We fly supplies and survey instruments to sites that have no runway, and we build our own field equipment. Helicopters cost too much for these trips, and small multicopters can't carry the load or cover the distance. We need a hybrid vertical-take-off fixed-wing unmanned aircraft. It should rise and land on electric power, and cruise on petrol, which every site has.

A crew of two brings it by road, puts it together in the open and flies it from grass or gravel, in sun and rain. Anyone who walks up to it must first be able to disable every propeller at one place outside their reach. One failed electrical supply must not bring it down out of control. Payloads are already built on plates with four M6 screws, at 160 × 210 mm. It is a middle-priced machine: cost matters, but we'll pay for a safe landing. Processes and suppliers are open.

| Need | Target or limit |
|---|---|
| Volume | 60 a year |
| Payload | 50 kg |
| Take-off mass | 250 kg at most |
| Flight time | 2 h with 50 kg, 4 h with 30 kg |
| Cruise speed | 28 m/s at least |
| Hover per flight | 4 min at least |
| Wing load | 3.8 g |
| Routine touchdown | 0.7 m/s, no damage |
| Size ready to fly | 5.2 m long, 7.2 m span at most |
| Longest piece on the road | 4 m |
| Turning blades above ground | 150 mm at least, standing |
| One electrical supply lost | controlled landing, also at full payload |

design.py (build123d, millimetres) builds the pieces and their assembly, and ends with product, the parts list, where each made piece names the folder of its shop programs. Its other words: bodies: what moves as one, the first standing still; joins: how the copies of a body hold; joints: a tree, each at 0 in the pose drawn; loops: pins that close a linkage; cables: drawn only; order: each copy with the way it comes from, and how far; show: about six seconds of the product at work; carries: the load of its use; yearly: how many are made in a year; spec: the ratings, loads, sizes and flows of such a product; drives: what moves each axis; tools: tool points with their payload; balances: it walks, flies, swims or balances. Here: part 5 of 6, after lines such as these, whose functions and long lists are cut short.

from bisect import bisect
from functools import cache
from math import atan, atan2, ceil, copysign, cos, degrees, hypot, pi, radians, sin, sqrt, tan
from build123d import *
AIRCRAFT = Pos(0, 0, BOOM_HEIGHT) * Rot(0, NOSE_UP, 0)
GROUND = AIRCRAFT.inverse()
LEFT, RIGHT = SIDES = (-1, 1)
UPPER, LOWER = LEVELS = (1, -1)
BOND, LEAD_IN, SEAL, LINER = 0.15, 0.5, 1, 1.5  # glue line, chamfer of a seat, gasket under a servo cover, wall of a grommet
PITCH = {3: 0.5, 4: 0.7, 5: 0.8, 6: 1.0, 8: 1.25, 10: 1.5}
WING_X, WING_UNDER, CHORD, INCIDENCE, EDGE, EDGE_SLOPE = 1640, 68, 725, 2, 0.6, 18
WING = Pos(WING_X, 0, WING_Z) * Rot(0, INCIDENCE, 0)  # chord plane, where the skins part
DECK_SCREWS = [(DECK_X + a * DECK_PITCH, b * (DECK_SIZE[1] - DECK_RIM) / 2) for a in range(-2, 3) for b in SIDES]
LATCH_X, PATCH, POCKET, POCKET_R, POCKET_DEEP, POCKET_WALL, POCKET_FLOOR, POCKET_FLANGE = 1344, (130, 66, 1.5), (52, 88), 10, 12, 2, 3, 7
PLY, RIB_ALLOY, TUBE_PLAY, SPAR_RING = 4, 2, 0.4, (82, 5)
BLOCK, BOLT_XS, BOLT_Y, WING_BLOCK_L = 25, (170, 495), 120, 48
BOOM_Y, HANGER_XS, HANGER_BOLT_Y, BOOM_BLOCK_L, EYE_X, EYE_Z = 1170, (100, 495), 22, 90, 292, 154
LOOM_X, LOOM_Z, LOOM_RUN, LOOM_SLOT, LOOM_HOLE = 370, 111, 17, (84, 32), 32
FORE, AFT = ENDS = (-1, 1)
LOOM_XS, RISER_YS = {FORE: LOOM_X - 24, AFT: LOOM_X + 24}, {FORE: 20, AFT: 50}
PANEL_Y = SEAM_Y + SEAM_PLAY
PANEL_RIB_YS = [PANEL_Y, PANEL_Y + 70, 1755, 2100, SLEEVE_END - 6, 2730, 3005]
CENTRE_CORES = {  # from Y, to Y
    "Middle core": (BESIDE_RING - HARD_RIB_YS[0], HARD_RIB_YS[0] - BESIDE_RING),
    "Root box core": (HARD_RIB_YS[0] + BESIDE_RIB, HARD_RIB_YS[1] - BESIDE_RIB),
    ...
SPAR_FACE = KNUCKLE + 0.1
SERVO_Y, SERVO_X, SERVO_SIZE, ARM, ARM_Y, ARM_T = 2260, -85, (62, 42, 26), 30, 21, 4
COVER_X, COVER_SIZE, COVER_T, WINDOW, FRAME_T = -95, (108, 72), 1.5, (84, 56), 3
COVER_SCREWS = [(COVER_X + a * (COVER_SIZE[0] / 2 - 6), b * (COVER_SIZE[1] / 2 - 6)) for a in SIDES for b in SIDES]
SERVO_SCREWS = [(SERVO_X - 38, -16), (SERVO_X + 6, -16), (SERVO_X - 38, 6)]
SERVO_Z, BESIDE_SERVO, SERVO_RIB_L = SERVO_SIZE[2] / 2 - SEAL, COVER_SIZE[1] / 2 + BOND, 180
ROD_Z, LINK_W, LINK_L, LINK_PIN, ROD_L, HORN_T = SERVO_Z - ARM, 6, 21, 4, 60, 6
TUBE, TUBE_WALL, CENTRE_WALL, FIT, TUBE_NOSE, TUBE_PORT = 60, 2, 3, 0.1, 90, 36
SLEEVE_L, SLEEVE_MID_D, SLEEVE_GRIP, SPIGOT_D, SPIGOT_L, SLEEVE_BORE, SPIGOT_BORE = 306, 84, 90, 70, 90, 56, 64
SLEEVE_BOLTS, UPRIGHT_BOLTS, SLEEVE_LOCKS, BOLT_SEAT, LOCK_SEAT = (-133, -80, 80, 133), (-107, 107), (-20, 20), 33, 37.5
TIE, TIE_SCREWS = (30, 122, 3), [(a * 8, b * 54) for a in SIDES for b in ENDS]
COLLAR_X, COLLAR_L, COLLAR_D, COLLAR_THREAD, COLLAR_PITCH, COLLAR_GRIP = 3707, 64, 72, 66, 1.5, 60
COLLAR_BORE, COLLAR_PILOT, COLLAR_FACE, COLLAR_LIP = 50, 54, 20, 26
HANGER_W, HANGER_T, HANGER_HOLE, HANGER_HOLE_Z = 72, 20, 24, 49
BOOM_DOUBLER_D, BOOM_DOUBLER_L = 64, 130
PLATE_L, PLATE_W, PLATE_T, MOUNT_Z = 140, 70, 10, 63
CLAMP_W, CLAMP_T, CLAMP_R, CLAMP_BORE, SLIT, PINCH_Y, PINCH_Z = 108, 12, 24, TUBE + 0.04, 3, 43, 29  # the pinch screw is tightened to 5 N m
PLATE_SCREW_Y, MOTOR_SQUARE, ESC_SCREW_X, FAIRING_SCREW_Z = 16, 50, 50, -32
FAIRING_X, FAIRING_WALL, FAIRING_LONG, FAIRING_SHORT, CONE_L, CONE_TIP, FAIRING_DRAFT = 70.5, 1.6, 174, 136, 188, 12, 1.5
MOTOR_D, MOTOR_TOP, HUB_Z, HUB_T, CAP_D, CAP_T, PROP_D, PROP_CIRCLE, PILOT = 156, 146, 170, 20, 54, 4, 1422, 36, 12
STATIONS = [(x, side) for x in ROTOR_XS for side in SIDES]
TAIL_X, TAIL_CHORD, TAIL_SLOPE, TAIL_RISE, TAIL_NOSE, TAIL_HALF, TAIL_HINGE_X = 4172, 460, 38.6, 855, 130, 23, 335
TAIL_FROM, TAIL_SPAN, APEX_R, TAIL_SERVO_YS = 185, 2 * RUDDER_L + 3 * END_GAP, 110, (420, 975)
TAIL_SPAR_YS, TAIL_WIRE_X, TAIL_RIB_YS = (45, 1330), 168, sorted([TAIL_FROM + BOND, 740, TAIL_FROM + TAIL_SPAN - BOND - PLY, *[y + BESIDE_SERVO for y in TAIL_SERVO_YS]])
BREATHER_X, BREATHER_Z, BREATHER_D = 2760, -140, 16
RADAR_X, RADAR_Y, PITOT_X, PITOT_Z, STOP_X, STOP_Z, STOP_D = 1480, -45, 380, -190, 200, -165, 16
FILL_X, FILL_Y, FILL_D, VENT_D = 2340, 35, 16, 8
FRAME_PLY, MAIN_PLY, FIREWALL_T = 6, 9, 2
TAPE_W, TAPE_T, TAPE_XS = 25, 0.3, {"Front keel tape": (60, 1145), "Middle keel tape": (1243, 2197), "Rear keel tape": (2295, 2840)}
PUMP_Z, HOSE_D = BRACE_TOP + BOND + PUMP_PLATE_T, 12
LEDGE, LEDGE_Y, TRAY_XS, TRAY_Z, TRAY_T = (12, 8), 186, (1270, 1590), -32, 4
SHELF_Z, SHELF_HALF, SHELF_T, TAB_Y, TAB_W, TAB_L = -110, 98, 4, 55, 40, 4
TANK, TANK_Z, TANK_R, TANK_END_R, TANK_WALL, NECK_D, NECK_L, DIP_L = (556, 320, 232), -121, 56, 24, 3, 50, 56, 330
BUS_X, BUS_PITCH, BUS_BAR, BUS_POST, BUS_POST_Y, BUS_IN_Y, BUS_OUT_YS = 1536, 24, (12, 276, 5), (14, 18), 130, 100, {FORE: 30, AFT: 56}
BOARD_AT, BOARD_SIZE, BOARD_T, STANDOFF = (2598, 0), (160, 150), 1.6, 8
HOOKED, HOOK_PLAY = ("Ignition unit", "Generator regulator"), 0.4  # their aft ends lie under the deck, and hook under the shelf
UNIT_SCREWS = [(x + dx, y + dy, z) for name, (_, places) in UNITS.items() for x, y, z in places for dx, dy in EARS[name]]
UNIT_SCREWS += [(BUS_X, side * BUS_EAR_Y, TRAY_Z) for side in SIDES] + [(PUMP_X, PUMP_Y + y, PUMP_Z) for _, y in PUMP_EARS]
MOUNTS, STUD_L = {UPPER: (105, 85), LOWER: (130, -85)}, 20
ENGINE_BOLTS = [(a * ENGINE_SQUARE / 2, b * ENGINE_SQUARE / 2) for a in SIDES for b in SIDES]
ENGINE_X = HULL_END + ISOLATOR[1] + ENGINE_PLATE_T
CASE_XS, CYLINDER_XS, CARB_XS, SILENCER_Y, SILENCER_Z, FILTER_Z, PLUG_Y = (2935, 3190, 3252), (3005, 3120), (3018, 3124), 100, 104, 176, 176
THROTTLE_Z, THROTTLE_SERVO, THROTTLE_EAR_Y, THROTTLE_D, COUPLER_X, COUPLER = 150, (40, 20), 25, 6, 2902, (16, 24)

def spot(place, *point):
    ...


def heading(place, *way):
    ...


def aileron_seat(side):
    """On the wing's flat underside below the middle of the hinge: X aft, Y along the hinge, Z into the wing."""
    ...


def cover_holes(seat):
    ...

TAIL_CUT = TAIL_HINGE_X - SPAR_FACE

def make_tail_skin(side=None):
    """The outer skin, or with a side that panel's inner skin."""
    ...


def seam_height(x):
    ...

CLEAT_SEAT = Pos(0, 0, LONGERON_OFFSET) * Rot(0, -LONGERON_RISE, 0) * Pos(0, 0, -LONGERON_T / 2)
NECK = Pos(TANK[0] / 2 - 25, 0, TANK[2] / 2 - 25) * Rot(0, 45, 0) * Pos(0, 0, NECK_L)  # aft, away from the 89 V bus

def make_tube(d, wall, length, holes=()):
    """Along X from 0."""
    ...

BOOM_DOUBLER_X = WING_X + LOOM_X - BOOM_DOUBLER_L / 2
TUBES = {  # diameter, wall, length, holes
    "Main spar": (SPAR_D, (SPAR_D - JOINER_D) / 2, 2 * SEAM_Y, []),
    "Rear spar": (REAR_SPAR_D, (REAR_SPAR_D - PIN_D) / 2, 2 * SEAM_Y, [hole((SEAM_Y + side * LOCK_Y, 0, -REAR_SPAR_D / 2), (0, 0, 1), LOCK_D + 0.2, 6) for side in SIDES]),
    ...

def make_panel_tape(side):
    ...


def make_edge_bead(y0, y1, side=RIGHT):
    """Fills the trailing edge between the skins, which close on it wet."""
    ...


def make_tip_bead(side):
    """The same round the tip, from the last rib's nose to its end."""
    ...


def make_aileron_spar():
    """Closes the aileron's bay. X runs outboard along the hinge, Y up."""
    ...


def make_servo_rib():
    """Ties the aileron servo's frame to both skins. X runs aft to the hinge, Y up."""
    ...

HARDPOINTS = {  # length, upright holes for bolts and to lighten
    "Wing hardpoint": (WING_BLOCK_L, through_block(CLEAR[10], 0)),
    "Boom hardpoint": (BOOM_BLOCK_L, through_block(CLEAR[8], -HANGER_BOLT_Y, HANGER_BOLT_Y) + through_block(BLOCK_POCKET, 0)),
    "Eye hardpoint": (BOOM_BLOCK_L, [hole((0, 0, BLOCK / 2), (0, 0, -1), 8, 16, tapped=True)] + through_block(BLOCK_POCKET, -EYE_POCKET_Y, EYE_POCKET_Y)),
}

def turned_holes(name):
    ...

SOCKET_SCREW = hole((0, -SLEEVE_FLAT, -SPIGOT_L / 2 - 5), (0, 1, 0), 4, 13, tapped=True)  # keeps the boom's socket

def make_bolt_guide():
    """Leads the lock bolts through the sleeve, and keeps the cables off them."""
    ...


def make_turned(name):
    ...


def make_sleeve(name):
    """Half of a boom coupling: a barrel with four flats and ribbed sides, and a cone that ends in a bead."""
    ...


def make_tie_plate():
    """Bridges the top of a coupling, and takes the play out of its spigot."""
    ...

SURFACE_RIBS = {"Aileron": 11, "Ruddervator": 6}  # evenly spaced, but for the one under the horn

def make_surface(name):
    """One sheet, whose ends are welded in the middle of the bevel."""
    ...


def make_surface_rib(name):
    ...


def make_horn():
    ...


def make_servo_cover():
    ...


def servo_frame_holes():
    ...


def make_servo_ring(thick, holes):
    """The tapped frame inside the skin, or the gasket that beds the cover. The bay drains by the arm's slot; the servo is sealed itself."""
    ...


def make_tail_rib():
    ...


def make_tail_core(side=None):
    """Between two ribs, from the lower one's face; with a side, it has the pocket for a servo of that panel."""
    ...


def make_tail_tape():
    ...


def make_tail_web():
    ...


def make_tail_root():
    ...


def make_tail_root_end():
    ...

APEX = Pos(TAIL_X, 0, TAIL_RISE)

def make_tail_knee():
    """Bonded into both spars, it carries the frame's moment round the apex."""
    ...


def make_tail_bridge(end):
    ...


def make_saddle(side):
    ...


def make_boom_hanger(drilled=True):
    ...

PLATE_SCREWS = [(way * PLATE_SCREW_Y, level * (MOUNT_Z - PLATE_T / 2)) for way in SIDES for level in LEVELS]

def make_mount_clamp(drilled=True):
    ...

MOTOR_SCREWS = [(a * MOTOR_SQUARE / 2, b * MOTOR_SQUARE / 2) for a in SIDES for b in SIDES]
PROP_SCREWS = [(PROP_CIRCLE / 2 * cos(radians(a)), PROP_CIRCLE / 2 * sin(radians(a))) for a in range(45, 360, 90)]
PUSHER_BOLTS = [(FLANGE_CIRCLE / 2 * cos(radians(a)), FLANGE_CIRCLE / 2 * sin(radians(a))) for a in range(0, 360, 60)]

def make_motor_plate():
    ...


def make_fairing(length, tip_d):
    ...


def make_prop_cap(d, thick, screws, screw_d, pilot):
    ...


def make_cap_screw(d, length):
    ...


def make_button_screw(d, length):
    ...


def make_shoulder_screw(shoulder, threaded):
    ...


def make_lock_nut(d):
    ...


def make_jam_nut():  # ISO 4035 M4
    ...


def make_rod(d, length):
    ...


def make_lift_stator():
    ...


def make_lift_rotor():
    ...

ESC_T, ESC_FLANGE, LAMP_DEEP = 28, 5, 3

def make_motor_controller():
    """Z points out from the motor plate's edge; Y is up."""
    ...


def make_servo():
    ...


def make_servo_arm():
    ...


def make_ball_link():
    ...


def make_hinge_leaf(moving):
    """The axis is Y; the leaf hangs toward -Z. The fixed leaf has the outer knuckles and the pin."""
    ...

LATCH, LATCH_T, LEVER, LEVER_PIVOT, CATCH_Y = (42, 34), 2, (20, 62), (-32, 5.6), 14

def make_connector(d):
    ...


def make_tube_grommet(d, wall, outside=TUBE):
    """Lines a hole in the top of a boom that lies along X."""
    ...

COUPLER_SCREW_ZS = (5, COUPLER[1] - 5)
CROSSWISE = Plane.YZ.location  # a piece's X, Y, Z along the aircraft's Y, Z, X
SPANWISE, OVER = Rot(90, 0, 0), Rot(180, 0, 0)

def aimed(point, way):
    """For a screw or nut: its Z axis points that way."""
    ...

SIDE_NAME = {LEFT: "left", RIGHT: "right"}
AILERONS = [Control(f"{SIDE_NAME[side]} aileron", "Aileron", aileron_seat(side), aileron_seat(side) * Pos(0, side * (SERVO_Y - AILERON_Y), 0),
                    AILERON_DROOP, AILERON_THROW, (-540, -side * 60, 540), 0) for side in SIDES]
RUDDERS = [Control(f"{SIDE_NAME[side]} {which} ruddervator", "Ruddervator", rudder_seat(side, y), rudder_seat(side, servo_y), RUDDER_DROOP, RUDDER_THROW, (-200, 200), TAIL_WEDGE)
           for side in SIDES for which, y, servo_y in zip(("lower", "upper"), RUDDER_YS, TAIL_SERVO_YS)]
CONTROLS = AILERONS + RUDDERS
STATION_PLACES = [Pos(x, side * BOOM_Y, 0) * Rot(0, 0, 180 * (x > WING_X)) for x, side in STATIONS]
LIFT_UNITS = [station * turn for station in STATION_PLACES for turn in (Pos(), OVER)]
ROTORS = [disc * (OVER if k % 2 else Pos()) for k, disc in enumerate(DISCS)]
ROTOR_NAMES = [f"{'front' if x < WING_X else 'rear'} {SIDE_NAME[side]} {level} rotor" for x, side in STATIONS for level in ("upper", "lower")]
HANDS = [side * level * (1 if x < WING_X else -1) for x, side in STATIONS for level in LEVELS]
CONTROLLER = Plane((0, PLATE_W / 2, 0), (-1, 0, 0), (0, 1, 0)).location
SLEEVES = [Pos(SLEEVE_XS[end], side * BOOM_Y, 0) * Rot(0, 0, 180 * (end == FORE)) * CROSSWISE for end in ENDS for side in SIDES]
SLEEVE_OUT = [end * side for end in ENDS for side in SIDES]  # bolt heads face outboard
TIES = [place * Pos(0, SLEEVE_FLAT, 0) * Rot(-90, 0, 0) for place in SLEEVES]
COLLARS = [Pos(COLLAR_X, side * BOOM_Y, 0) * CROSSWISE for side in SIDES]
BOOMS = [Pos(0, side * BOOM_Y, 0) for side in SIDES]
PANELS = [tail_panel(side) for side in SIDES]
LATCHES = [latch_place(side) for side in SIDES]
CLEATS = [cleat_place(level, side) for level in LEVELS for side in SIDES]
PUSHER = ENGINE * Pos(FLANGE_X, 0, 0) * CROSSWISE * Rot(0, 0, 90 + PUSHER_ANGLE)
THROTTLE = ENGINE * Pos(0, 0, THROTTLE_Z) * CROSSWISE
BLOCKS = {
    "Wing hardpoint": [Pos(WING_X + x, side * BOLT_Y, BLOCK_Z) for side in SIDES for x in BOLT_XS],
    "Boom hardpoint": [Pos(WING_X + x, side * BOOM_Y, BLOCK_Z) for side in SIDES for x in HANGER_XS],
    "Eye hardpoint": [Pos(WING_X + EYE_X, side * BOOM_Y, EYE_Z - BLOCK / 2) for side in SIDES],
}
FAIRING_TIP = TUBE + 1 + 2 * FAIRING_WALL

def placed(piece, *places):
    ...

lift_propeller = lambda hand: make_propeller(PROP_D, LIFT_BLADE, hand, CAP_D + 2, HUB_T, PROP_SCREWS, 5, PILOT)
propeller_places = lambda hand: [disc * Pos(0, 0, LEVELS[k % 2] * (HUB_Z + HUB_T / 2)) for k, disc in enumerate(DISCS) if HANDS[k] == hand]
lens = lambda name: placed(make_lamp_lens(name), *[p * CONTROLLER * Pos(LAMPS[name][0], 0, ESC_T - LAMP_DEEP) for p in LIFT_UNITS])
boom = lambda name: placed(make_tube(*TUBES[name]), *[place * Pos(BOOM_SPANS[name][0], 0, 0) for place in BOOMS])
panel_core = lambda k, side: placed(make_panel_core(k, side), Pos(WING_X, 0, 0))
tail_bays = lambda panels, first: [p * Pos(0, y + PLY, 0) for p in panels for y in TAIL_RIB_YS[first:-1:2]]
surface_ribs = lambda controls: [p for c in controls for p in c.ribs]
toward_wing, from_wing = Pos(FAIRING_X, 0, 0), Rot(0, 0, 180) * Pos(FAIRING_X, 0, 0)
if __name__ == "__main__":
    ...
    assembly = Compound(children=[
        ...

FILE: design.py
        *panel_core(3, LEFT),  # Left wing core D
        *panel_core(4, LEFT),  # Left wing core E
        *panel_core(5, LEFT),  # Left wing core F
        *panel_core(0, RIGHT),  # Right wing core A
        *panel_core(1, RIGHT),  # Right wing core B
        *panel_core(2, RIGHT),  # Right wing core C
        *panel_core(3, RIGHT),  # Right wing core D
        *panel_core(4, RIGHT),  # Right wing core E
        *panel_core(5, RIGHT),  # Right wing core F
        *placed(make_panel_tape(LEFT), WING),  # Left nose tape
        *placed(make_panel_tape(RIGHT), WING),  # Right nose tape
        *placed(make_edge_bead(PANEL_Y, PANEL_RIB_YS[2], LEFT), WING),  # Left edge bead
        *placed(make_edge_bead(PANEL_Y, PANEL_RIB_YS[2], RIGHT), WING),  # Right edge bead
        *placed(make_tip_bead(LEFT), WING),  # Left tip bead
        *placed(make_tip_bead(RIGHT), WING),  # Right tip bead
        *placed(make_aileron_spar(), *[aileron_seat(side) * Pos(-SPAR_FACE - PLY / 2, 0, 0) * Rot(0, 0, 90 - 90 * side) * Pos(-PLY / 2, 0, 0) * CROSSWISE for side in SIDES]),  # Aileron spar
        *placed(make_servo_rib(), *[c.servo * Pos(0, side * (BESIDE_SERVO + PLY / 2) + PLY / 2, 0) * SPANWISE for side, c in zip(SIDES, AILERONS)]),  # Servo rib
        *placed(make_surface("Aileron"), *[c.surface for c in AILERONS]),  # Aileron
        *placed(make_surface_rib("Aileron"), *surface_ribs(AILERONS)),  # Aileron rib
        *placed(make_surface("Ruddervator"), *[c.surface for c in RUDDERS]),  # Ruddervator
        *placed(make_surface_rib("Ruddervator"), *surface_ribs(RUDDERS)),  # Ruddervator rib
        *placed(make_hinge_leaf(moving=False), *[p for c in CONTROLS for p in c.fixed_leaves]),  # Fixed hinge leaf
        *placed(make_hinge_leaf(moving=True), *[p for c in CONTROLS for p in c.moving_leaves]),  # Moving hinge leaf
        *placed(make_horn(), *[c.horn for c in CONTROLS]),  # Horn
        *placed(make_servo_ring(FRAME_T, servo_frame_holes()), *[c.servo * Pos(0, 0, c.skin + 0.05) for c in CONTROLS]),  # Servo frame
        *placed(make_servo_ring(SEAL, cover_holes(Pos())), *[c.servo * Pos(0, 0, -SEAL) for c in CONTROLS]),  # Servo gasket
        *placed(make_servo_cover(), *[c.servo * Pos(0, 0, -SEAL - COVER_T) for c in CONTROLS]),  # Servo cover
        *placed(make_button_screw(3, 8), *[c.servo * Pos(x, y, -SEAL - COVER_T) * OVER for c in CONTROLS for x, y in COVER_SCREWS]),  # Cover screw
        *placed(make_servo(), *[c.servo for c in CONTROLS]),  # Servo
        *placed(make_button_screw(3, 6), *[c.servo * Pos(x, y, -SEAL - COVER_T) * OVER for c in CONTROLS for x, y in SERVO_SCREWS]),  # Servo screw
        *placed(make_servo_arm(), *[c.arm for c in CONTROLS]),  # Servo arm
        *placed(make_rod(4, ROD_L), *[c.rod * Pos((ROD_L - SERVO_X) / 2, 0, 0) * Rot(0, 90, 0) for c in CONTROLS]),  # Push rod
        *placed(make_ball_link(), *[p for c in CONTROLS for p in c.links]),  # Ball link
        *placed(make_jam_nut(), *[p * Pos(LINK_L, 0, 0) * Rot(0, 90, 0) for c in CONTROLS for p in c.links]),  # Jam nut
        *placed(make_shoulder_screw(LINK_W, ARM_T), *[c.rod * aimed((0, -LINK_W / 2, 0), (0, -1, 0)) for c in CONTROLS]),  # Arm screw
        *placed(make_shoulder_screw(LINK_W + HORN_T, 5), *[c.rod_end * aimed((0, -LINK_W / 2, 0), (0, -1, 0)) for c in CONTROLS]),  # Horn screw
        *placed(make_lock_nut(3), *[c.rod_end * aimed((0, LINK_W / 2 + HORN_T, 0), (0, 1, 0)) for c in CONTROLS]),  # Horn nut

        *boom("Front boom"),  # Front boom
        *boom("Centre boom"),  # Centre boom
        *boom("Rear boom"),  # Rear boom
        *boom("Tail boom"),  # Tail boom
        *placed(make_tube(*TUBES["Boom doubler"]), *[p * Pos(BOOM_DOUBLER_X, 0, 0) for p in BOOMS]),  # Boom doubler
        *placed(make_tube_grommet(LOOM_HOLE, CENTRE_WALL, BOOM_DOUBLER_D), *[p * Pos(WING_X + x, 0, 0) for p in BOOMS for x in LOOM_XS.values()]),  # Boom grommet
        *placed(make_tube_grommet(TUBE_PORT, TUBE_WALL), *[p * Rot(-90 * way, 0, 0) for p in STATION_PLACES for way in SIDES]),  # Station grommet
        *placed(make_boom_hanger(), *[p * Pos(WING_X + x - HANGER_T / 2, 0, 0) * CROSSWISE for p in BOOMS for x in HANGER_XS]),  # Boom hanger
        *placed(make_cap_screw(8, 45), *[p * Pos(0, way * HANGER_BOLT_Y, BLOCK / 2) for p in BLOCKS["Boom hardpoint"] for way in SIDES]),  # Hanger bolt
        *placed(make_saddle(LEFT), *BOOMS),  # Left saddle half
        *placed(make_saddle(RIGHT), *BOOMS),  # Right saddle half
        *placed(make_sleeve("Sleeve socket"), *SLEEVES),  # Sleeve socket
        *placed(make_sleeve("Sleeve plug"), *SLEEVES),  # Sleeve plug
        *placed(make_cap_screw(6, 75), *[p * aimed((way * BOLT_SEAT, 0, z), (way, 0, 0)) for p, way in zip(SLEEVES, SLEEVE_OUT) for z in SLEEVE_BOLTS]),  # Sleeve bolt
        *placed(make_lock_nut(6), *[p * aimed((-way * BOLT_SEAT, 0, z), (-way, 0, 0)) for p, way in zip(SLEEVES, SLEEVE_OUT) for z in SLEEVE_BOLTS]),  # Sleeve nut
        *placed(make_cap_screw(6, 75), *[p * aimed((0, BOLT_SEAT, z), (0, 1, 0)) for p in SLEEVES for z in UPRIGHT_BOLTS]),  # Upright bolt
        *placed(make_lock_nut(6), *[p * aimed((0, -BOLT_SEAT, z), (0, -1, 0)) for p in SLEEVES for z in UPRIGHT_BOLTS]),  # Upright nut
        *placed(make_tie_plate(), *TIES),  # Tie plate
        *placed(make_button_screw(4, 10), *[p * Pos(x, y, TIE[2]) for p in TIES for x, y in TIE_SCREWS]),  # Tie screw
        *placed(make_button_screw(8, 90), *[p * Pos(0, z, TIE[2]) for p in TIES for z in SLEEVE_LOCKS]),  # Sleeve lock bolt
        *placed(make_lock_nut(8), *[p * aimed((0, -LOCK_SEAT, z), (0, -1, 0)) for p in SLEEVES for z in SLEEVE_LOCKS]),  # Sleeve lock nut
        *placed(make_connector(SLEEVE_BORE - FIT), *[p * Pos(0, 0, -SPIGOT_L / 2) * OVER for p in SLEEVES]),  # Boom socket
        *placed(make_rod(4, 10), *[p * aimed((0, (FIT - SLEEVE_BORE) / 2 - 10, SOCKET_SCREW["at"].Z), (0, -1, 0)) for p in SLEEVES]),  # Socket screw
        *placed(make_connector(SPIGOT_BORE - FIT), *[p * Pos(0, 0, -SPIGOT_L / 2) for p in SLEEVES]),  # Boom plug
        *placed(make_bolt_guide(), *SLEEVES),  # Bolt guide
        *placed(make_turned("Collar spigot"), *COLLARS),  # Collar spigot
        *placed(make_turned("Collar ferrule"), *COLLARS),  # Collar ferrule
        *placed(make_turned("Collar nut"), *COLLARS),  # Collar nut
        *placed(make_rod(3, 5), *[p * Pos(0, -0.01, 0) * aimed(h["at"], -h["way"]) for p in COLLARS for h in turned_holes("Collar nut")[:1]]),  # Collar screw
        *placed(make_connector(COLLAR_BORE - FIT), *[p * OVER for p in COLLARS]),  # Tail socket
        *placed(make_connector(COLLAR_BORE - FIT), *COLLARS),  # Tail plug

        *placed(make_mount_clamp(), *[p * Pos((end * (PLATE_L + CLAMP_T) - CLAMP_T) / 2, 0, 0) * CROSSWISE for p in STATION_PLACES for end in ENDS]),  # Mount clamp
        *placed(make_cap_screw(6, 45), *[p * Pos(end * (PLATE_L + CLAMP_T) / 2, PINCH_Y, PINCH_Z) for p in STATION_PLACES for end in ENDS]),  # Pinch screw
        *placed(make_motor_plate(), *[p * Pos(0, 0, MOUNT_Z - PLATE_T) for p in LIFT_UNITS]),  # Motor plate
        *placed(make_cap_screw(5, 25), *[p * aimed((end * (PLATE_L / 2 + CLAMP_T), y, z), (end, 0, 0)) for p in STATION_PLACES for end in ENDS for y, z in PLATE_SCREWS]),  # Plate screw
        *placed(make_lift_stator(), *[p * Pos(0, 0, MOUNT_Z) for p in LIFT_UNITS]),  # Lift motor stator
        *placed(make_lift_rotor(), *[p * Pos(0, 0, MOUNT_Z) for p in ROTORS]),  # Lift motor rotor
        *placed(make_cap_screw(6, 20), *[p * Pos(x, y, MOUNT_Z - PLATE_T) * OVER for p in LIFT_UNITS for x, y in MOTOR_SCREWS]),  # Motor screw
        *placed(make_motor_controller(), *[p * CONTROLLER for p in LIFT_UNITS]),  # Motor controller
        *lens("Controller lens"),  # Controller lens
        *lens("Strobe lens"),  # Strobe lens
        *placed(make_button_screw(4, 12), *[p * CONTROLLER * Pos(end * ESC_SCREW_X, MOUNT_Z - PLATE_T / 2, ESC_FLANGE) for p in LIFT_UNITS for end in ENDS]),  # Controller screw
        *placed(lift_propeller(1), *propeller_places(1)),  # Anticlockwise propeller
        *placed(lift_propeller(-1), *propeller_places(-1)),  # Clockwise propeller
        *placed(make_prop_cap(CAP_D, CAP_T, PROP_SCREWS, 5, PILOT), *[p * Pos(0, 0, HUB_Z + HUB_T) for p in ROTORS]),  # Propeller cap
        *placed(make_cap_screw(5, 35), *[p * Pos(x, y, HUB_Z + HUB_T + CAP_T) for p in ROTORS for x, y in PROP_SCREWS]),  # Propeller screw
        *placed(make_fairing(CONE_L, CONE_TIP), *[p * from_wing for p in STATION_PLACES[:2]]),  # Nose cone
        *placed(make_fairing(FAIRING_LONG, FAIRING_TIP), *[p * (toward_wing if k < 2 else from_wing) for k, p in enumerate(STATION_PLACES)]),  # Long fairing
        *placed(make_fairing(FAIRING_SHORT, FAIRING_TIP), *[p * toward_wing for p in STATION_PLACES[2:]]),  # Short fairing
        *placed(make_button_screw(4, 10), *[p * aimed((end * (PLATE_L + CLAMP_T) / 2, way * (CLAMP_W / 2 + 0.42 + FAIRING_WALL), FAIRING_SCREW_Z), (0, way, 0)) for p in STATION_PLACES for way in SIDES for end in ENDS]),  # Fairing screw

        *placed(make_tail_skin(), PANELS[0], PANELS[1] * Pos(0, 2 * TAIL_FROM + TAIL_SPAN, 0) * OVER),  # Outer tail skin
        *placed(make_tail_skin(LEFT), PANELS[0] * OVER),  # Left inner tail skin
        *placed(make_tail_skin(RIGHT), PANELS[1]),  # Right inner tail skin
        *placed(make_tube(*TUBES["Tail spar"]), *[p * Pos(TAIL_NOSE, TAIL_SPAR_YS[0], 0) * Rot(0, 0, 90) for p in PANELS]),  # Tail spar
        *placed(make_tail_rib(), *[p * Pos(0, y + PLY, 0) * SPANWISE for p in PANELS for y in TAIL_RIB_YS]),  # Tail rib
        *placed(make_tail_core(LEFT), *tail_bays(PANELS[:1], 0)),  # Left tail core
        *placed(make_tail_core(RIGHT), *tail_bays(PANELS[1:], 0)),  # Right tail core
        *placed(make_tail_core(), *tail_bays(PANELS, 1)),  # Plain tail core
        *placed(make_tail_web(), *[p * Pos(TAIL_CUT - PLY, TAIL_FROM + TAIL_SPAN / 2, 0) * CROSSWISE for p in PANELS]),  # Tail web
        *placed(make_tail_tape(), *PANELS),  # Tail nose tape
        *placed(make_tail_knee(), APEX),  # Tail knee
        *placed(make_tail_root(), *PANELS),  # Tail root
        *placed(make_tail_root_end(), *PANELS),  # Tail root end
        *placed(make_tail_bridge(FORE), APEX),  # Tail bridge
        *placed(make_tail_bridge(AFT), APEX),  # Tail bridge end
    ])


# ---------------------------------------------------------------- list of pieces

WHITE, BLACK, GREY, SLATE, AMBER, BRIGHT = "#dde2e1 paint", "#17181a paint", "#8b9094 paint", "#3d4756 paint", "#f2c66a plastic", "aluminium"
SHEET, ALLOY, STRONG_ALLOY, SOFT_ALLOY = "ASA", "aluminium 6061-T6", "aluminium 7075-T6", "aluminium 5052-H32"
FRAMES = ["Nose frame", "Battery frame", "Bay frame", "Leg frame", "Tray frame", "Front main frame", "Rear main frame", "Leg bulkhead", "Joint frame"]
WING_RIBS = [f"Wing rib {letter}" for letter in "ABCDEFG"]
TAPES = [*TAPE_XS, "Deck tape", "Centre nose tape", "Left nose tape", "Right nose tape", "Tail nose tape"]
BEADS = {"Centre edge bead": 34, "Left edge bead": 5.5, "Right edge bead": 5.5, "Left tip bead": 32, "Right tip bead": 32}  # grams
PANEL_CORES = dict(zip([f"wing core {letter}" for letter in "ABCDEF"], (88, 170, 132, 142, 92, 84)))  # grams, with their glue
CORES = {**dict(zip(CENTRE_CORES, (90, 54, 507, 97, 42))), "Left tail core": 48, "Right tail core": 48, "Plain tail core": 52,
         **{f"{side} {name}": grams for side in ("Left", "Right") for name, grams in PANEL_CORES.items()}}
CARBON_TUBES, CARBON_DENSITY = [name for name in TUBES if name != "Leg bush"], 1.58


def made(material, finish, *names, **more):
    return {name: {"folder": name.lower().replace(" ", "_"), "material": material, "finish": finish, **more} for name in names}


def bought(what, material, finish, grams, *threads):
    return {"bought": what, "material": material, "finish": finish, "grams": grams, **({"threads": list(threads)} if threads else {})}


def thread(d, start, end, male=False, pitch=None):
    return {"male": male, "d": d, "pitch": pitch or PITCH[d], "from": list(start), "to": list(end)}


def carbon_tube(d, wall, length, holes):
    what = f"roll-wrapped high-modulus carbon tube {d:g} x {d - 2 * wall:g}, 150 GPa, ground, cut to {length:.0f}" + " and cross-drilled" * bool(holes)
    return bought(what, "carbon fibre", "#1b1c20 plastic", round(pi * (d - wall) * wall * length * CARBON_DENSITY / 1000))


def both(*names):
    return [f"{side} {name}" for name in names for side in ("Left", "Right")]


STANDARD = {
    "ISO7380 M3x6": ["Board screw", "Servo screw"], "ISO7380 M3x8": ["Cover screw"], "ISO7380 M3x10": ["Throttle servo screw", "Latch screw"],
    "ISO7380 M4x8": ["Unit screw"], "ISO7380 M4x10": ["Fairing screw", "Bus screw", "Tie screw"], "ISO7380 M4x12": ["Deck screw", "Tray screw", "Controller screw", "Cleat screw"],
    "ISO7380 M6x10": ["Pack strap screw"], "ISO7380 M6x20": ["Tank strap screw"], "ISO7380 M6x12": ["Hardpoint screw"], "ISO7380 M6x30": ["Beam screw"], "ISO7380 M6x16": ["Feed screw", "Adapter screw"],
    "ISO4762 M6x75": ["Sleeve bolt", "Upright bolt"], "ISO4017 M8x16": ["Isolator screw"], "ISO7380 M8x90": ["Sleeve lock bolt"], "ISO7380 M8x25": ["Wing lock screw"],
    "ISO7380 M5x8": ["Terminal screw"], "ISO4762 M5x25": ["Plate screw"], "ISO4762 M5x35": ["Propeller screw"],
    "ISO4762 M6x20": ["Motor screw"], "ISO4762 M6x45": ["Pinch screw", "Leg bolt"], "ISO4026 M4x10": ["Socket screw"],
    "ISO4762 M8x25": ["Engine bolt"], "ISO4762 M8x45": ["Hanger bolt"], "ISO4762 M8x60": ["Pusher bolt"], "ISO4762 M10x50": ["Wing bolt"],
    "ISO10511 M3": ["Horn nut"], "ISO7040 M6": ["Tank strap nut", "Sleeve nut", "Upright nut", "Feed nut"], "ISO4026 M3x5": ["Collar screw"],
    "ISO7040 M8": ["Aerial nut", "Pitot nut", "Sleeve lock nut"], "ISO4026 M4x5": ["Coupler screw"], "ROD M4x60": ["Push rod"], "ISO4035 M4": ["Jam nut"],
}
LIFT_MOTOR = "brushless outrunner lift motor, 156 mm, 89 V, 34 rpm/V, 90 A rated in its propeller's wash, 170 A and 12 kW peak, sealed ball bearings, parking sensor"
LIFT_CONTROLLER = "potted motor controller, 120 V, 200 A peak, CAN, with position lamp and strobe"
BOXER = "four-cylinder two-stroke boxer petrol engine, 550 cm3, 26 kW, with starter and 28 V 1 kW generator"
SERVO = "sealed brushless servo, 28 V 1.6 A, 3.5 N m rated, 5 N m peak, steel gears, magnetic encoder, with arm"
SMALL_SERVO = "throttle servo, 12 V 1.5 A, 2 N m peak, steel gears"
HINGE, HATCH_LATCH = "pinned control surface hinge 60 x 26, for bonding", "low over-centre hatch latch, 500 N"

PIECES = {
    **made(SHEET, WHITE, *both("hull side", "tail cone", "upper wing skin", "lower wing skin", "inner tail skin", "saddle half"),
           "Hatch", "Upper centre skin", "Lower centre skin", "Outer tail skin", "Aileron", "Ruddervator", "Nose cone", "Long fairing", "Short fairing"),
    **made("PA12", WHITE, *both("wing fillet", "latch patch", "hull pocket"), "Front leg pad", "Rear leg pad", "Tail root", "Tail root end", "Tail bridge", "Tail bridge end",
           "Front foot", "Rear foot"),
    **made("PA12", "light grey plastic", "Front leg block", "Rear leg block", "Bus cover", "Bolt guide", "Floor cradle"),
    **made("PA12", SLATE, "Deck panel"),
    **made("PA12", BLACK, "Horn"),
    **made("plywood", "plywood", *FRAMES, *WING_RIBS, "Front hatch former", "Rear hatch former", "Battery floor", "Pack stop", "Centre rib", "Servo rib", "Tail rib", "Leg brace", "Lead guard", "Guard block"),
    **made("plywood", WHITE, "Cone frame", "Aileron spar", "Aileron rib", "Ruddervator rib", "Tail web"),
    **made(ALLOY, BRIGHT, "Wing beam", "Payload rail", "Payload adapter", "Tray ledge", "Power tray", "Avionics shelf", "Backing plate",
           "Front frame doubler", "Rear frame doubler", "Upper longeron", "Lower longeron", "Engine cleat", "Spar ring", "Tail knee", "Fuel wall", "Pump plate", "Fuel conduit",
           "Hatch hook", "Hardpoint rib", *HARDPOINTS, "Lock collar", "Servo frame", "Boom hanger", "Pusher cap", "Collar ferrule", "Skin bush", "Leg bush"),
    **made(ALLOY, BRIGHT, "Collar spigot", threads=[thread(COLLAR_THREAD, (0, 0, -32), (0, 0, -8), True, COLLAR_PITCH)]),
    **made(ALLOY, BRIGHT, "Collar nut", threads=[thread(COLLAR_THREAD, (0, 0, -32), (0, 0, -2), False, COLLAR_PITCH)]),
    **made(ALLOY, "black anodised", "Firewall", "Engine plate", "Servo cover", "Sleeve socket", "Sleeve plug", "Tie plate", "Mount clamp", "Motor plate", "Propeller cap"),
    **made(STRONG_ALLOY, BRIGHT, "Torsion pin", "Leg plate"),
    **made(STRONG_ALLOY, WHITE, "Front leg arch", "Leg arch"),
    **made(SOFT_ALLOY, BRIGHT, "Tank strap", "Pack strap"),
    **made(SOFT_ALLOY, GREY, "Data plate"),
    **made("silicone", "black rubber", "Servo gasket"),
    **made("copper", "copper", "Bus bar"),
    **made("HDPE", "white plastic", "Fuel tank"),
    **made("FR4", "green plastic", "Power board"),
    **{name: {"bought": size} for size, names in STANDARD.items() for name in names},
    **{name: carbon_tube(*TUBES[name]) for name in CARBON_TUBES},
    **{name: bought("hollow aerofoil core of rigid XPS, 32 kg/m3, hot-wire cut by the foam supplier: " + name.lower(), "XPS foam", "#eceae2 plastic", grams) for name, grams in CORES.items()},
    "Lift motor stator": bought(LIFT_MOTOR, "aluminium", BLACK, 1500, *[thread(6, (x, y, 0), (x, y, 12)) for x, y in MOTOR_SCREWS]),
    "Lift motor rotor": bought(LIFT_MOTOR, "aluminium", BLACK, 1000, *[thread(5, (x, y, HUB_Z - MOUNT_Z), (x, y, HUB_Z - MOUNT_Z - 14)) for x, y in PROP_SCREWS]),
    "Motor controller": bought(LIFT_CONTROLLER, "aluminium", BLACK, 520),
    "Controller lens": bought(LIFT_CONTROLLER, "PC", AMBER, 7),
    "Strobe lens": bought(LIFT_CONTROLLER, "PC", "white plastic", 4),
    "Anticlockwise propeller": bought("carbon propeller 56 x 20 inch, anticlockwise", "carbon fibre", "#23262c plastic", 450),
    "Clockwise propeller": bought("carbon propeller 56 x 20 inch, clockwise", "carbon fibre", "#23262c plastic", 450),
    "Pusher propeller": bought("carbon pusher propeller 34 x 18 inch", "carbon fibre", "#17181a plastic", 650),
    "Engine": bought(BOXER, "aluminium", BRIGHT, 4800),
    "Cylinder": bought(BOXER, "aluminium", BRIGHT, 1250),
    "Carburettor": bought(BOXER, "aluminium", "steel", 350),
    "Starter": bought(BOXER, "aluminium", BLACK, 900),
    "Generator": bought(BOXER, "aluminium", BLACK, 1800, *[thread(8, (ENGINE_X, y, z), (ENGINE_X + 20, y, z)) for y, z in ENGINE_BOLTS]),
    "Silencer": bought(BOXER, "stainless steel 304", BLACK, 600),
    "Air filter": bought(BOXER, "aluminium", "chrome", 90),
    "Plug cap": bought(BOXER, "aluminium", BLACK, 30),
    "Crankshaft": bought(BOXER, "alloy steel 42CrMo4", "steel", 1200, *[thread(8, (x, y, 0), (x, y, -16)) for x, y in PUSHER_BOLTS]),
    "Throttle shaft": bought(BOXER, "stainless steel 304", "steel", 55),
    "Throttle servo": bought(SMALL_SERVO, "aluminium", BLACK, 70),
    "Throttle servo output": bought(SMALL_SERVO, "steel C45", "steel", 5),
    "Throttle coupler": bought("Oldham coupling 16 x 24, bores 6, for 1 mm of offset", "aluminium", BRIGHT, 9, *[thread(4, (0, COUPLER[0] / 2, z), (0, 2, z)) for z in COUPLER_SCREW_ZS]),
    "Isolator": bought("silicone engine mount 40 x 30, M8 stud and M8 hole, to 200 C", "silicone", "black rubber", 95, thread(8, (0, 0, 0), (0, 0, -STUD_L), True), thread(8, (0, 0, 30), (0, 0, 20))),
    **{name: {"bought": "glass-fibre seam tape, 0.3 thick, laid in epoxy", "material": "glass fibre", "finish": "#d8dcc8 plastic"} for name in TAPES},
    **{name: bought("bead of epoxy, thickened with glass microballoons to 0.7 g/cm3", "resin", "#d8dcc8 plastic", grams) for name, grams in BEADS.items()},
    **{name: bought("T-section sealing strip 12 x 3, with a stem of soft sponge 1.3 thick, 1.7 m long", "rubber EPDM", "black rubber", 35) for name in both("hatch seal")},
    "Wing bolt plug": bought("blind grommet for a 20 mm hole, 1.5 mm panel", "rubber EPDM", "black rubber", 0.8),
    "Hanger bolt plug": bought("blind grommet for a 16 mm hole, 1.5 mm panel", "rubber EPDM", "black rubber", 0.6),
    "Eye seal": bought("self-levelling polyurethane sealant, poured round the eye's collar", "rubber PU", "black rubber", 1.1),
    "Bay gland": bought("split grommet for a 26 mm hole, 6 mm panel, packed with fuel-proof putty", "rubber NBR", "black rubber", 5),
    "Breather": bought("membrane vent M16 x 1, IP67", "stainless steel 304", "steel", 10, thread(BREATHER_D, (0, 0, 0), (0, 0, -10), True, 1)),
    "Breather nut": bought("panel nut M16 x 1", "brass C360", "steel", 4, thread(BREATHER_D, (0, 0, 0), (0, 0, 3), False, 1)),
    "Beam washer": bought("large washer 6.4 x 18 x 1.6", "stainless steel 304", "steel", 2.8),
    "Rail nut": bought("flat-head rivet nut M6, for a 9 mm hole", "mild steel S235", "zinc steel", 4.5, thread(6, (0, 0, 1), (0, 0, -14))),
    "Servo": bought(SERVO, "aluminium", BLACK, 180, *[thread(3, (x, y, -SEAL), (x, y, 6 - SEAL)) for x, y in SERVO_SCREWS]),
    "Servo arm": bought(SERVO, "aluminium", BLACK, 8, thread(3, (0, -ARM_T / 2, -ARM), (0, ARM_T / 2, -ARM))),
    "Arm screw": bought("precision shoulder screw 4 x 6, M3", "stainless steel 304", "steel", 1.7, thread(3, (0, 0, -LINK_W), (0, 0, -LINK_W - ARM_T), True)),
    "Horn screw": bought("precision shoulder screw 4 x 12, M3", "stainless steel 304", "steel", 2.3, thread(3, (0, 0, -LINK_W - HORN_T), (0, 0, -LINK_W - HORN_T - 5), True)),
    "Deck seal": bought("self-adhesive foam sealing tape 20 x 3, soft", "foam", "black rubber", 8),
    "Deck nut": bought("self-locking domed anchor nut M4, for bonding", "stainless steel 304", "steel", 2.4, thread(4, (0, 0, 0), (0, 0, 7))),
    "Latch nut": bought("self-locking anchor nut M3, for bonding", "stainless steel 304", "steel", 1, thread(3, (0, 0, 0), (0, 0, 4))),
    "Pack strap nut": bought("tee nut M6, for bonding", "mild steel S235", "zinc steel", 4, thread(6, (0, 0, -1.5), (0, 0, FRAME_PLY - 0.5))),
    "Foam pad": bought("self-adhesive cellular rubber pad 40 x 30 x 6", "foam", "black rubber", 1),  # drawn squeezed by a third
    "Tank cushion": bought("self-adhesive nitrile sponge strip 9 x 4.5", "foam", "black rubber", 8),  # drawn squeezed by a third
    "Pack cushion": bought("self-adhesive nitrile sponge strip 9 x 4.5, 50 long", "foam", "black rubber", 0.4),  # drawn squeezed by a third
    "Rib grommet": bought("rubber grommet strip for a 2 mm edge, 205 long", "rubber EPDM", "black rubber", 2),
    "Boom grommet": bought("rubber grommet strip for a 5 mm edge, 100 long", "rubber EPDM", "black rubber", 1.7),
    "Station grommet": bought("rubber grommet strip for a 2 mm edge, 115 long", "rubber EPDM", "black rubber", 1.3),
    "Ball link": bought("ball link rod end M4, bore 4", "aluminium", BLACK, 3, thread(4, (LINK_L, 0, 0), (9, 0, 0))),
    "Fixed hinge leaf": bought(HINGE, "stainless steel 304", "steel", 14),
    "Moving hinge leaf": bought(HINGE, "stainless steel 304", "steel", 9),
    "Latch base": bought(HATCH_LATCH, "stainless steel 304", BLACK, 25),
    "Latch lever": bought(HATCH_LATCH, "stainless steel 304", BLACK, 40),
    "Latch keeper": bought("keeper plate of the hatch latch", "stainless steel 304", BLACK, 25),
    "Lifting eye": bought("eye bolt DIN580 M8, 140 kg, stainless A2", "stainless steel 304", "steel", 47, thread(8, (0, 0, -13), (0, 0, 0), True)),
    "Grommet": bought("firewall grommet for a 26 mm hole, 2 mm panel, packed with fire sealant", "silicone", "black rubber", 6),
    "Tank head": bought("expanding tank head for a 34 mm neck, with filtered dip tube, separate fill tube, level probe 5 V and roll-over vent valve", "rubber NBR", "black rubber", 130),
    "Fuel coupling": bought("flush dry-break fuelling coupling M16 x 1, 8 mm barb", "aluminium", BRIGHT, 16, thread(FILL_D, (0, 0, 0), (0, 0, -14), True, 1)),
    "Coupling nut": bought("panel nut M16 x 1", "brass C360", "steel", 4, thread(FILL_D, (0, 0, 0), (0, 0, 3), False, 1)),

    "Pitot probe": bought("pitot-static probe with air data sensor, 5 V 0.5 W, CAN, M8 stud", "aluminium", WHITE, 32, thread(8, (0, 0, 0), (0, 0, -14), True)),
    "Vent fitting": bought("flush fuel vent for an 8 mm hole, 5 mm barb", "aluminium", BRIGHT, 2),
    "Bus insulator": bought("standoff insulator 14 x 18, two M4 inserts, 400 V", "PBT-GF30 V0", "red plastic", 7, thread(4, (0, 0, 0), (0, 0, 7)), thread(4, (0, 0, BUS_POST[1]), (0, 0, BUS_POST[1] - 7))),
    "Feed lug": bought("angled crimp lug 50 mm2, M6 eye", "copper", "zinc steel", 18),
    "Branch fuse": bought("cable limiter fuse 125 A 125 V DC, crimp 10 mm2, M5 eye", "copper", "white plastic", 14),
    "Branch lug": bought("angled crimp lug 10 mm2, M5 eye", "copper", "zinc steel", 4),
    "Standoff": bought("brass board pillar M3 x 8, with stud", "brass C360", "brass", 2,
                       thread(3, (0, 0, 0), (0, 0, -6), True), thread(3, (0, 0, STANDOFF), (0, 0, STANDOFF - 6))),
    "Lift pack": bought("lithium battery pack 12S 44.4 V 22 Ah, 25 C, with protection board and thermistor", "ABS", "dark grey plastic", 6000),
    "Main fuse": bought("fuse 500 A 125 V DC in covered holder", "PA6-GF30", "black plastic", 110),
    "Contactor": bought("sealed DC contactor 500 A 120 V, coil 28 V 4 W, with precharge and remote-open input", "PA6-GF30", "black plastic", 430),
    "Avionics battery": bought("lithium battery pack 7S 25.9 V 5 Ah, 45 C, hard-cased, with outlets fused at 40 A and 125 A, protection board and thermistor", "ABS", "blue plastic", 850),
    "Charger": bought("sealed DC-DC charger for 7S lithium, 28 V in, 29.4 V out, limited to 2.5 A, with thermistor input", "aluminium", BLACK, 80),
    "Satellite receiver": bought("GNSS receiver with patch aerial, 5 V 0.5 W, CAN", "ABS", "black plastic", 50),
    "Autopilot": bought("autopilot with three inertial units, compass and barometer, two redundant supply inputs, 5 V 3 W", "aluminium", BLACK, 150),
    "Radio": bought("data link radio, 12 V 10 W", "aluminium", BLACK, 170),
    "Fuel pump": bought("fuel pump 28 V 15 W, 40 l/h, with pressure regulator and normally closed shut-off valve", "aluminium", BRIGHT, 320),
    "Ignition unit": bought("four-cylinder ignition unit, 28 V 20 W, with kill input", "aluminium", BRIGHT, 350),
    "Generator regulator": bought("generator regulator 28 V 36 A, with starter relay 150 A, whose coil has its own lead", "aluminium", BLACK, 520),
    "Aerial": bought("whip aerial 1.4 GHz with M8 stud", "PC", "black plastic", 50, thread(8, (0, 0, 0), (0, 0, -14), True)),
    "Height radar": bought("height radar 77 GHz, 12 V 2 W, CAN", "PC", "light grey plastic", 70),
    "Stop switch": bought("latching stop push switch 16 mm, three poles of 36 V 5 A, sealed", "stainless steel 304", "steel", 20, thread(STOP_D, (0, 0, 0), (0, 0, -14), True, 1)),
    "Switch nut": bought("panel nut M16 x 1", "brass C360", "steel", 4, thread(STOP_D, (0, 0, 0), (0, 0, 3), False, 1)),
    "Wing socket": bought("keyed blind-mate socket, 8 poles, 10 A", "PA6-GF30", "black plastic", 30),
    "Wing plug": bought("keyed blind-mate plug, 8 poles, 10 A", "PA6-GF30", "black plastic", 30),
    "Boom socket": bought("keyed round socket insert, IP67, 4 poles of 150 A and 12 of 10 A, rear-release crimp contacts", "PA6-GF30", "black plastic", 70),
    "Boom plug": bought("keyed round plug insert, IP67, 4 poles of 150 A and 12 of 10 A", "PA6-GF30", "black plastic", 70),
    "Tail socket": bought("keyed round socket insert, 8 poles, 10 A", "PA6-GF30", "black plastic", 25),
    "Tail plug": bought("keyed round plug insert, 8 poles, 10 A", "PA6-GF30", "black plastic", 25),
}


# ---------------------------------------------------------------- what moves, and what is bonded

def at(place, x=0, y=0, z=0):
    return [round(v, 4) for v in spot(AIRCRAFT * place, x, y, z)]


def toward(place, way):
    return [round(v, 7) for v in heading(AIRCRAFT * place, *way)]


def nth(k, *names):
    """The copies of these pieces that belong to place k, counted from 0."""
    return [f"{name}-{k + 1}" for name in names]


def one(*names):
    return nth(0, *names)


def batch(name, count, k=0):
    return [f"{name}-{k * count + n + 1}" for n in range(count)]


def pairs(firsts, seconds, how="glue"):
    return [[a, b, how] for a in firsts for b in seconds]


FRONT, BACK, PORT, STARBOARD, BELOW, ABOVE = (-1, 0, 0), (1, 0, 0), (0, -1, 0), (0, 1, 0), (0, 0, -1), (0, 0, 1)
SIDE_TITLES = ("Left", "Right")


def surface_of(k):
    return nth(k if k < 2 else k - 2, CONTROLS[k].kind)


def ribs_of(k):
    return batch(f"{CONTROLS[k].kind} rib", SURFACE_RIBS[CONTROLS[k].kind], k if k < 2 else k - 2)


def leaves_of(k, which):
    before = sum(len(c.fixed_leaves) for c in CONTROLS[:k])
    return [f"{which} hinge leaf-{before + n + 1}" for n in range(len(CONTROLS[k].fixed_leaves))]


def panel_cores(k):
    return one(*[f"{SIDE_TITLES[k]} {name}" for name in PANEL_CORES])


def in_turn(firsts, seconds):
    return [copy for pair in zip(firsts, seconds) for copy in pair] + firsts[len(seconds):]


def tail_cores(k):
    return in_turn(batch(f"{SIDE_TITLES[k]} tail core", 2), batch("Plain tail core", 2, k))


def unit_screws(level):
    return [f"Unit screw-{n}" for n, (_, _, z) in enumerate(UNIT_SCREWS, 1) if z == level]


def hinge(name, place, axis, on="airframe", **more):
    return {"name": name, "type": "hinge", "on": on, "moves": name, "at": at(place), "axis": toward(place, axis), **more}


def drive(joint, by, rated, peak, speed):
    return {"joint": joint, "by": by, "rated": rated, "peak": peak, "speed": speed}


BODIES, JOINTS, LOOPS, DRIVES, JOINS = {"airframe": one("Right hull side")}, [], [], [], []
for k, name in enumerate(ROTOR_NAMES):
    propeller = nth(HANDS[:k].count(HANDS[k]), "Anticlockwise propeller" if HANDS[k] == 1 else "Clockwise propeller")
    BODIES[name] = propeller + nth(k, "Lift motor rotor", "Propeller cap") + batch("Propeller screw", 4, k)
    JOINTS.append(hinge(name, ROTORS[k] * Pos(0, 0, MOUNT_Z + 40), (0, 0, HANDS[k] * LEVELS[k % 2])))
    DRIVES.append(drive(name, nth(k, "Lift motor stator", "Lift motor rotor"), 24, 45, 2550 * 6))  # 0.28 N m an ampere, less losses; hovering takes 22 N m
BODIES["pusher"] = one("Crankshaft", "Pusher propeller", "Pusher cap") + batch("Pusher bolt", 6)
BODIES["throttle"] = one("Throttle shaft", "Throttle coupler", "Throttle servo output") + batch("Coupler screw", 2)
JOINTS += [hinge("pusher", PUSHER * Pos(0, 0, -50), ABOVE), hinge("throttle", THROTTLE * Pos(0, 0, CARB_XS[0]), ABOVE, range=[0, 80])]
DRIVES += [drive("pusher", one("Engine", "Crankshaft"), 35, 40, 6500 * 6), drive("throttle", one("Throttle servo", "Throttle servo output"), 1, 2, 300)]
for k, control in enumerate(CONTROLS):
    name, arm, rod = control.name, f"{control.name} arm", f"{control.name} rod"
    BODIES[name] = surface_of(k) + ribs_of(k) + leaves_of(k, "Moving") + nth(k, "Horn", "Horn screw", "Horn nut")
    BODIES[arm], BODIES[rod] = nth(k, "Servo arm", "Arm screw"), nth(k, "Push rod") + batch("Ball link", 2, k) + batch("Jam nut", 2, k)
    JOINTS += [hinge(name, control.hinge, STARBOARD, range=control.range), hinge(arm, control.arm, STARBOARD), hinge(rod, control.rod, STARBOARD, on=arm)]
    LOOPS.append({"between": [rod, name], "at": at(control.rod_end), "axis": toward(control.rod_end, STARBOARD)})  # both rod ends are balls
    DRIVES.append(drive(name, nth(k, "Servo", "Servo arm"), *((6, 9) if k < 2 else (4, 5.8)), 150))  # horn to arm 1.85 and 1.18
    JOINS += pairs(surface_of(k), ribs_of(k) + leaves_of(k, "Moving") + nth(k, "Horn"))
    JOINS += pairs(nth(k, "Aileron spar") if k < 2 else nth(k // 2 - 1, "Tail web"), leaves_of(k, "Fixed"))
    JOINS += pairs(nth(k, "Servo frame"), one(f"{SIDE_TITLES[k]} lower wing skin" if k < 2 else f"{SIDE_TITLES[k // 2 - 1]} inner tail skin"))
UNLATCHED = {f"{SIDE_NAME[side]} latch": 90 for side in SIDES}
for k, name in enumerate(UNLATCHED):
    BODIES[name] = nth(k, "Latch lever")
    JOINTS.append(hinge(name, LATCHES[k] * Pos(0, *LEVER_PIVOT), BACK, range=[0, UNLATCHED[name]], holds_by=nth(k, "Latch base", "Latch lever")))
# The hatch comes off forward and upward, along its hooks' slope.
HATCH_WAY = (-sqrt(0.5), 0, sqrt(0.5))
BODIES["hatch"] = one("Hatch", "Front hatch former", "Rear hatch former") + batch("Latch keeper", 2) + one(*both("latch patch")) + batch("Hatch hook", 2) + batch("Latch screw", 4) + batch("Latch nut", 4)
JOINTS.append({**hinge("hatch", Pos(LATCH_X, 0, seam_height(LATCH_X)), HATCH_WAY), "type": "slide", "range": [0, 200], "loose": True, "after": UNLATCHED})

HULL_SIDES, TAIL_CONES, CENTRE_SKINS = one(*both("hull side")), one(*both("tail cone")), one("Upper centre skin", "Lower centre skin")
LONGERON_COPIES = batch("Upper longeron", 2) + batch("Lower longeron", 2)
DECK_NUTS = batch("Deck nut", len(DECK_SCREWS))
JOINS += [
    *pairs(HULL_SIDES, one(*FRAMES, "Floor cradle", "Front leg pad", "Rear leg pad", "Front leg block", "Rear leg block")),
    *pairs(TAIL_CONES + one("Avionics shelf"), one("Cone frame", "Firewall")),
    *pairs(one("Joint frame"), one("Cone frame")),
    *pairs(one("Hatch"), one("Front hatch former", "Rear hatch former", *both("latch patch"))),
    *pairs(one("Front hatch former"), batch("Hatch hook", 2)),
    *pairs(one("Leg bulkhead"), one("Leg plate") + batch("Foam pad", 2, 3)),
    *pairs(batch("Leg brace", 2), one("Leg bulkhead", "Leg plate", "Joint frame")),
    *pairs(one("Leg plate"), one("Rear leg block", "Joint frame", "Cone frame")),
    *pairs(one("Backing plate"), one("Front leg block")),
    *[one(f"{end} main frame", f"{end} frame doubler") + ["glue"] for end in ("Front", "Rear")],
    *pairs(LONGERON_COPIES, one(*FRAMES[1:], "Cone frame")),
    *pairs(HULL_SIDES, one(*TAPE_XS)),
    *pairs(TAIL_CONES, one("Rear keel tape", "Deck tape")),
    *pairs(one("Tray frame"), one("Fuel wall")),
    *pairs(batch("Leg brace", 2), one("Pump plate")),
    *pairs(one("Fuel conduit"), one("Joint frame", "Firewall")),
    *pairs(CENTRE_SKINS, one("Centre nose tape", "Centre edge bead")),
    [*CENTRE_SKINS, "glue"],
    *[nth(k, "Wing hardpoint", "Skin bush") + ["glue"] for k in range(4)],
    *[join for k in range(4) for join in pairs(nth(k, "Boom hardpoint"), batch("Skin bush", 2, k + 2))],
    *pairs(one("Upper centre skin"), batch("Eye seal", 2)),
    *pairs(one("Middle core") + [copy for name in list(CENTRE_CORES)[1:] for copy in batch(name, 2)], CENTRE_SKINS + one("Main spar")),
    *[join for k in range(8) for join in pairs(nth(k, "Spar ring"), nth(k, "Hardpoint rib") + one("Main spar"))],
    *pairs(one("Tank strap"), batch("Foam pad", 2, 2)),
    *pairs(one("Right hull side"), one("Vent fitting")),
    *pairs(batch("Payload rail", 2), one(*FRAMES[1:5], "Front leg block")),
    *pairs(batch("Tray ledge", 2), one(*FRAMES[3:5])),
    *pairs(one("Battery floor"), one("Floor cradle", *FRAMES[:2]) + batch("Pack strap nut", 4) + batch("Pack stop", 4)),
    *[nth(k, "Pack stop", "Pack cushion") + ["glue"] for k in range(4)],
    *pairs(one("Left hull side"), one("Height radar")),
    *pairs(one("Fuel tank"), one("Tank head"), "press"),  # its rubber bush is spread in the neck
    *pairs(batch("Centre rib", 2) + batch("Hardpoint rib", 8), CENTRE_SKINS + one("Main spar", "Rear spar")),
    *pairs(one("Rear spar"), batch("Lock collar", 2)),
    *pairs(one("Upper centre skin"), one("Data plate")),
    *pairs(one("Lower centre skin"), one(*both("wing fillet"))),
    *pairs(one("Tail bridge"), one("Tail bridge end")),
    *pairs(one("Tail knee"), one("Tail bridge", "Tail bridge end") + batch("Tail spar", 2)),
]
for k, title in enumerate(SIDE_TITLES):
    wing_skins, tail_skins = one(f"{title} upper wing skin", f"{title} lower wing skin"), one(f"{title} inner tail skin") + nth(k, "Outer tail skin")
    JOINS += [
        *pairs([HULL_SIDES[k]], one(f"{title} hull pocket")),
        *pairs(one(f"{title} latch patch"), batch("Latch nut", 2, k)),
        *pairs(one(f"{title} hull pocket"), batch("Latch nut", 2, k + 2)),
        *pairs([HULL_SIDES[k], TAIL_CONES[k]], LONGERON_COPIES[k::2]),
        *pairs(nth(k, "Payload rail"), batch("Rail nut", 2, k), "crimp"),
        *pairs(nth(k, "Lead guard"), batch("Guard block", 3, k)),
        *[[spacer, frame, "glue"] for spacer, frame in zip(batch("Guard block", 3, k), one(*FRAMES[1:4]))],
        *pairs([HULL_SIDES[k]], one(f"{title} hatch seal")),
        *pairs([TAIL_CONES[k]], DECK_NUTS[k::2]),
        *pairs(batch("Leg bush", 4, k), one(*[f"{('Front', 'Rear')[k]} leg {part}" for part in ("pad", "block")])),
        *pairs(one(("Front leg arch", "Leg arch")[k]), batch(("Front foot", "Rear foot")[k], 2)),
        *pairs(wing_skins, one(f"{title} nose tape", f"{title} edge bead", f"{title} tip bead")),
        [*wing_skins, "glue"],
        *pairs(tail_skins, nth(k, "Tail nose tape")),
        *pairs(panel_cores(k), wing_skins),
        *pairs(panel_cores(k)[:4], nth(k, "Outer spar")),
        *pairs(panel_cores(k)[3:], nth(k, "Tip spar")),
        *pairs(tail_cores(k), tail_skins + nth(k, "Tail spar")),
        *pairs(batch("Tail rib", 5, k)[:1], nth(k, "Tail root")),
        *pairs(batch("Tail rib", 5, k)[-1:], one("Tail bridge", "Tail bridge end")),
        *pairs(nth(k, "Tank cushion"), one(FRAMES[5 + k])),
        *pairs(nth(k, "Pack strap"), batch("Foam pad", 2, k) + batch("Pack cushion", 2, k + 2)),
        *pairs(nth(k, "Wing socket"), nth(k, "Centre rib")),
        *pairs(nth(k, "Wing plug"), nth(k, WING_RIBS[0])),
        *pairs(wing_skins, nth(k, *WING_RIBS, "Aileron spar", "Servo rib")),
        *pairs(nth(k, "Servo rib"), nth(k, "Aileron spar", "Servo frame")),
        *[[frame, rib, "glue"] for frame, rib in zip(batch("Servo frame", 2, k + 1), batch("Tail rib", 5, k)[1::2])],
        *pairs(nth(k, "Outer spar"), nth(k, *WING_RIBS[:5], "Wing joiner")),
        *pairs(nth(k, "Tip spar"), nth(k, *WING_RIBS[3:])),
        *pairs(nth(k, "Torsion pin"), nth(k, *WING_RIBS[:2])),  # cured with the wing plugged in and locked, which sets it to its socket
        *pairs(batch("Boom hanger", 2, k), nth(k, "Centre boom", *both("saddle half"))),
        *pairs(nth(k, "Boom doubler"), nth(k, "Centre boom")),
        *pairs(nth(k, "Collar spigot"), nth(k, "Rear boom", "Tail socket")),
        *pairs(nth(k, "Collar ferrule"), nth(k, "Tail boom", "Tail plug")),
        *pairs(nth(k, "Tail root"), nth(k, "Tail boom", "Tail spar", "Tail root end")),
        *pairs(batch("Tail rib", 5, k), tail_skins + nth(k, "Tail spar", "Tail web")),
    ]
for k in range(len(STATIONS)):
    JOINS += [*pairs(nth(k, "Sleeve plug"), nth(k, "Boom plug", "Bolt guide")),
              *pairs(nth(k % 2, "Front boom" if k < 2 else "Rear boom"), batch("Mount clamp", 2, k), "clamp")]


# ---------------------------------------------------------------- order of assembly

def put(copies, way, travel, place=Pos()):
    return [{"put": copies, "from": toward(place, way), "travel": travel}]


def begin(copies):
    return [{"put": copies}]


def aside(name, steps, way, travel, place=Pos()):
    """Built by itself, then put in as one."""
    return [{"group": name, "steps": sum(steps, [])}] + put([f"@{name}"], way, travel, place)


def steer(copies, *moves):
    """The moves lead from its place outward."""
    return [{"put": copies, "path": [toward(Pos(), move) for move in moves]}]


def each(copies, ways, travel, place=Pos()):
    """Equal shares of the copies, each share from its own way."""
    share = len(copies) // len(ways)
    return [step for n, way in enumerate(ways) for step in put(copies[n * share:(n + 1) * share], way, travel, place)]


def main_frame_steps(k):
    end, inward, outward = ("Front", BACK, FRONT) if k == 0 else ("Rear", FRONT, BACK)
    return [begin(one(f"{end} main frame")), put(one(f"{end} frame doubler"), inward, 20), put(batch("Wing beam", 2, k), inward, 40),
            put(batch("Beam washer", 4, k), outward, 10), put(batch("Beam screw", 4, k), outward, 35), put(nth(k, "Tank cushion"), outward, 20)]


def tank_bay_steps():
    bulkhead = [begin(one("Leg bulkhead")), put(batch("Foam pad", 2, 3), FRONT, 10), put(one("Leg plate"), BELOW, 40), put(one("Rear leg block"), BELOW, 40),
                put(one("Joint frame"), BACK, 20, GROUND), put(batch("Bay gland", 4), BACK, 10), put(batch("Leg brace", 2), ABOVE, 320),
                put(one("Pump plate"), ABOVE, 220), put(one("Fuel pump"), ABOVE, 220), put(unit_screws(PUMP_Z), ABOVE, 60)]
    return [*main_frame_steps(0), put(one("Fuel tank"), FRONT, 550), aside("rear frame", main_frame_steps(1), BACK, 200),
            aside("tank strap", [begin(one("Tank strap")), put(batch("Foam pad", 2, 2), BACK, 130)], FRONT, 130), put(batch("Tank strap screw", 2), FRONT, 25), put(batch("Tank strap nut", 2), BACK, 15),
            aside("bulkhead", bulkhead, BACK, 100), put(one("Tank head"), ABOVE, DIP_L + 10, NECK)]


def power_tray_steps():
    return [begin(one("Power tray")), put(batch("Bus insulator", 8), ABOVE, 20), put(batch("Bus screw", 8), BELOW, 15), put(batch("Bus bar", 4), ABOVE, 20), put(batch("Bus screw", 8, 1), ABOVE, 15),
            put(batch("Feed lug", 4) + batch("Branch lug", 8) + batch("Branch fuse", 8), ABOVE, 20), put(batch("Terminal screw", 16) + batch("Feed screw", 4), ABOVE, 35), put(batch("Feed nut", 3), BELOW, 30), steer(nth(3, "Feed nut"), (0, 0, -10), (30, 0, 0)),
            put(batch("Main fuse", 2) + batch("Contactor", 2) + one("Avionics battery", "Charger", "Satellite receiver", "Bus cover"), ABOVE, 80),
            put(unit_screws(TRAY_Z), ABOVE, 70)]


def shelf_steps():
    return [begin(one("Avionics shelf")), put(nth(1, "Satellite receiver") + one("Autopilot", "Radio"), ABOVE, 50),
            steer(one(*HOOKED), (-7, 0, 0), (0, 0, 60)), put(unit_screws(SHELF_Z), ABOVE, 50),
            put(batch("Standoff", 4), ABOVE, 50), put(one("Power board"), ABOVE, 50), put(batch("Board screw", 4), ABOVE, 50)]


def power_plant_steps():
    engine = one("Engine", "Generator", "Crankshaft", "Throttle shaft", "Starter") + batch("Cylinder", 4) + batch("Carburettor", 2) + batch("Silencer", 2) + batch("Air filter", 2) + batch("Plug cap", 4)
    return [begin(one("Engine plate")), put(one("Throttle servo", "Throttle servo output"), BACK, 40), put(batch("Throttle servo screw", 2), BACK, 20), put(one("Throttle coupler"), BACK, 20),
            put(engine, BACK, 60), put(batch("Engine bolt", 4), FRONT, 40), put(batch("Coupler screw", 2), ABOVE, 10)]


def skeleton_steps():
    """The frames stand in a jig, and the longerons are let into them from the sides."""
    tray_bay = [begin(one("Leg frame")), put(batch("Tray ledge", 2), BACK, 20), put(one("Tray frame"), BACK, 20), put(batch("Payload rail", 2), ABOVE, 400),
                put(batch("Rail nut", 4), ABOVE, 20), put(one(*FRAMES[1:3]), FRONT, 330), put(one("Front leg block"), BELOW, 40, GROUND), put(one("Backing plate"), ABOVE, 40, GROUND),
                put(one("Fuel wall"), BACK, 200), put(batch("Bay gland", 2, 2), BACK, 10)]
    steps = [*tank_bay_steps(), put(one("Cone frame"), BACK, 20, GROUND), aside("tray bay", tray_bay, FRONT, 200)]
    for k, longeron in enumerate(LONGERON_COPIES):
        cleated = [begin([longeron]), put(nth(k, "Engine cleat"), BELOW, 20, CLEATS[k]), put(batch("Cleat screw", 2, k), ABOVE, 20, CLEATS[k] * CLEAT_SEAT)]
        steps.append(aside(f"longeron {k + 1}", cleated, (0, SIDES[k % 2], 0), 200))
    return steps
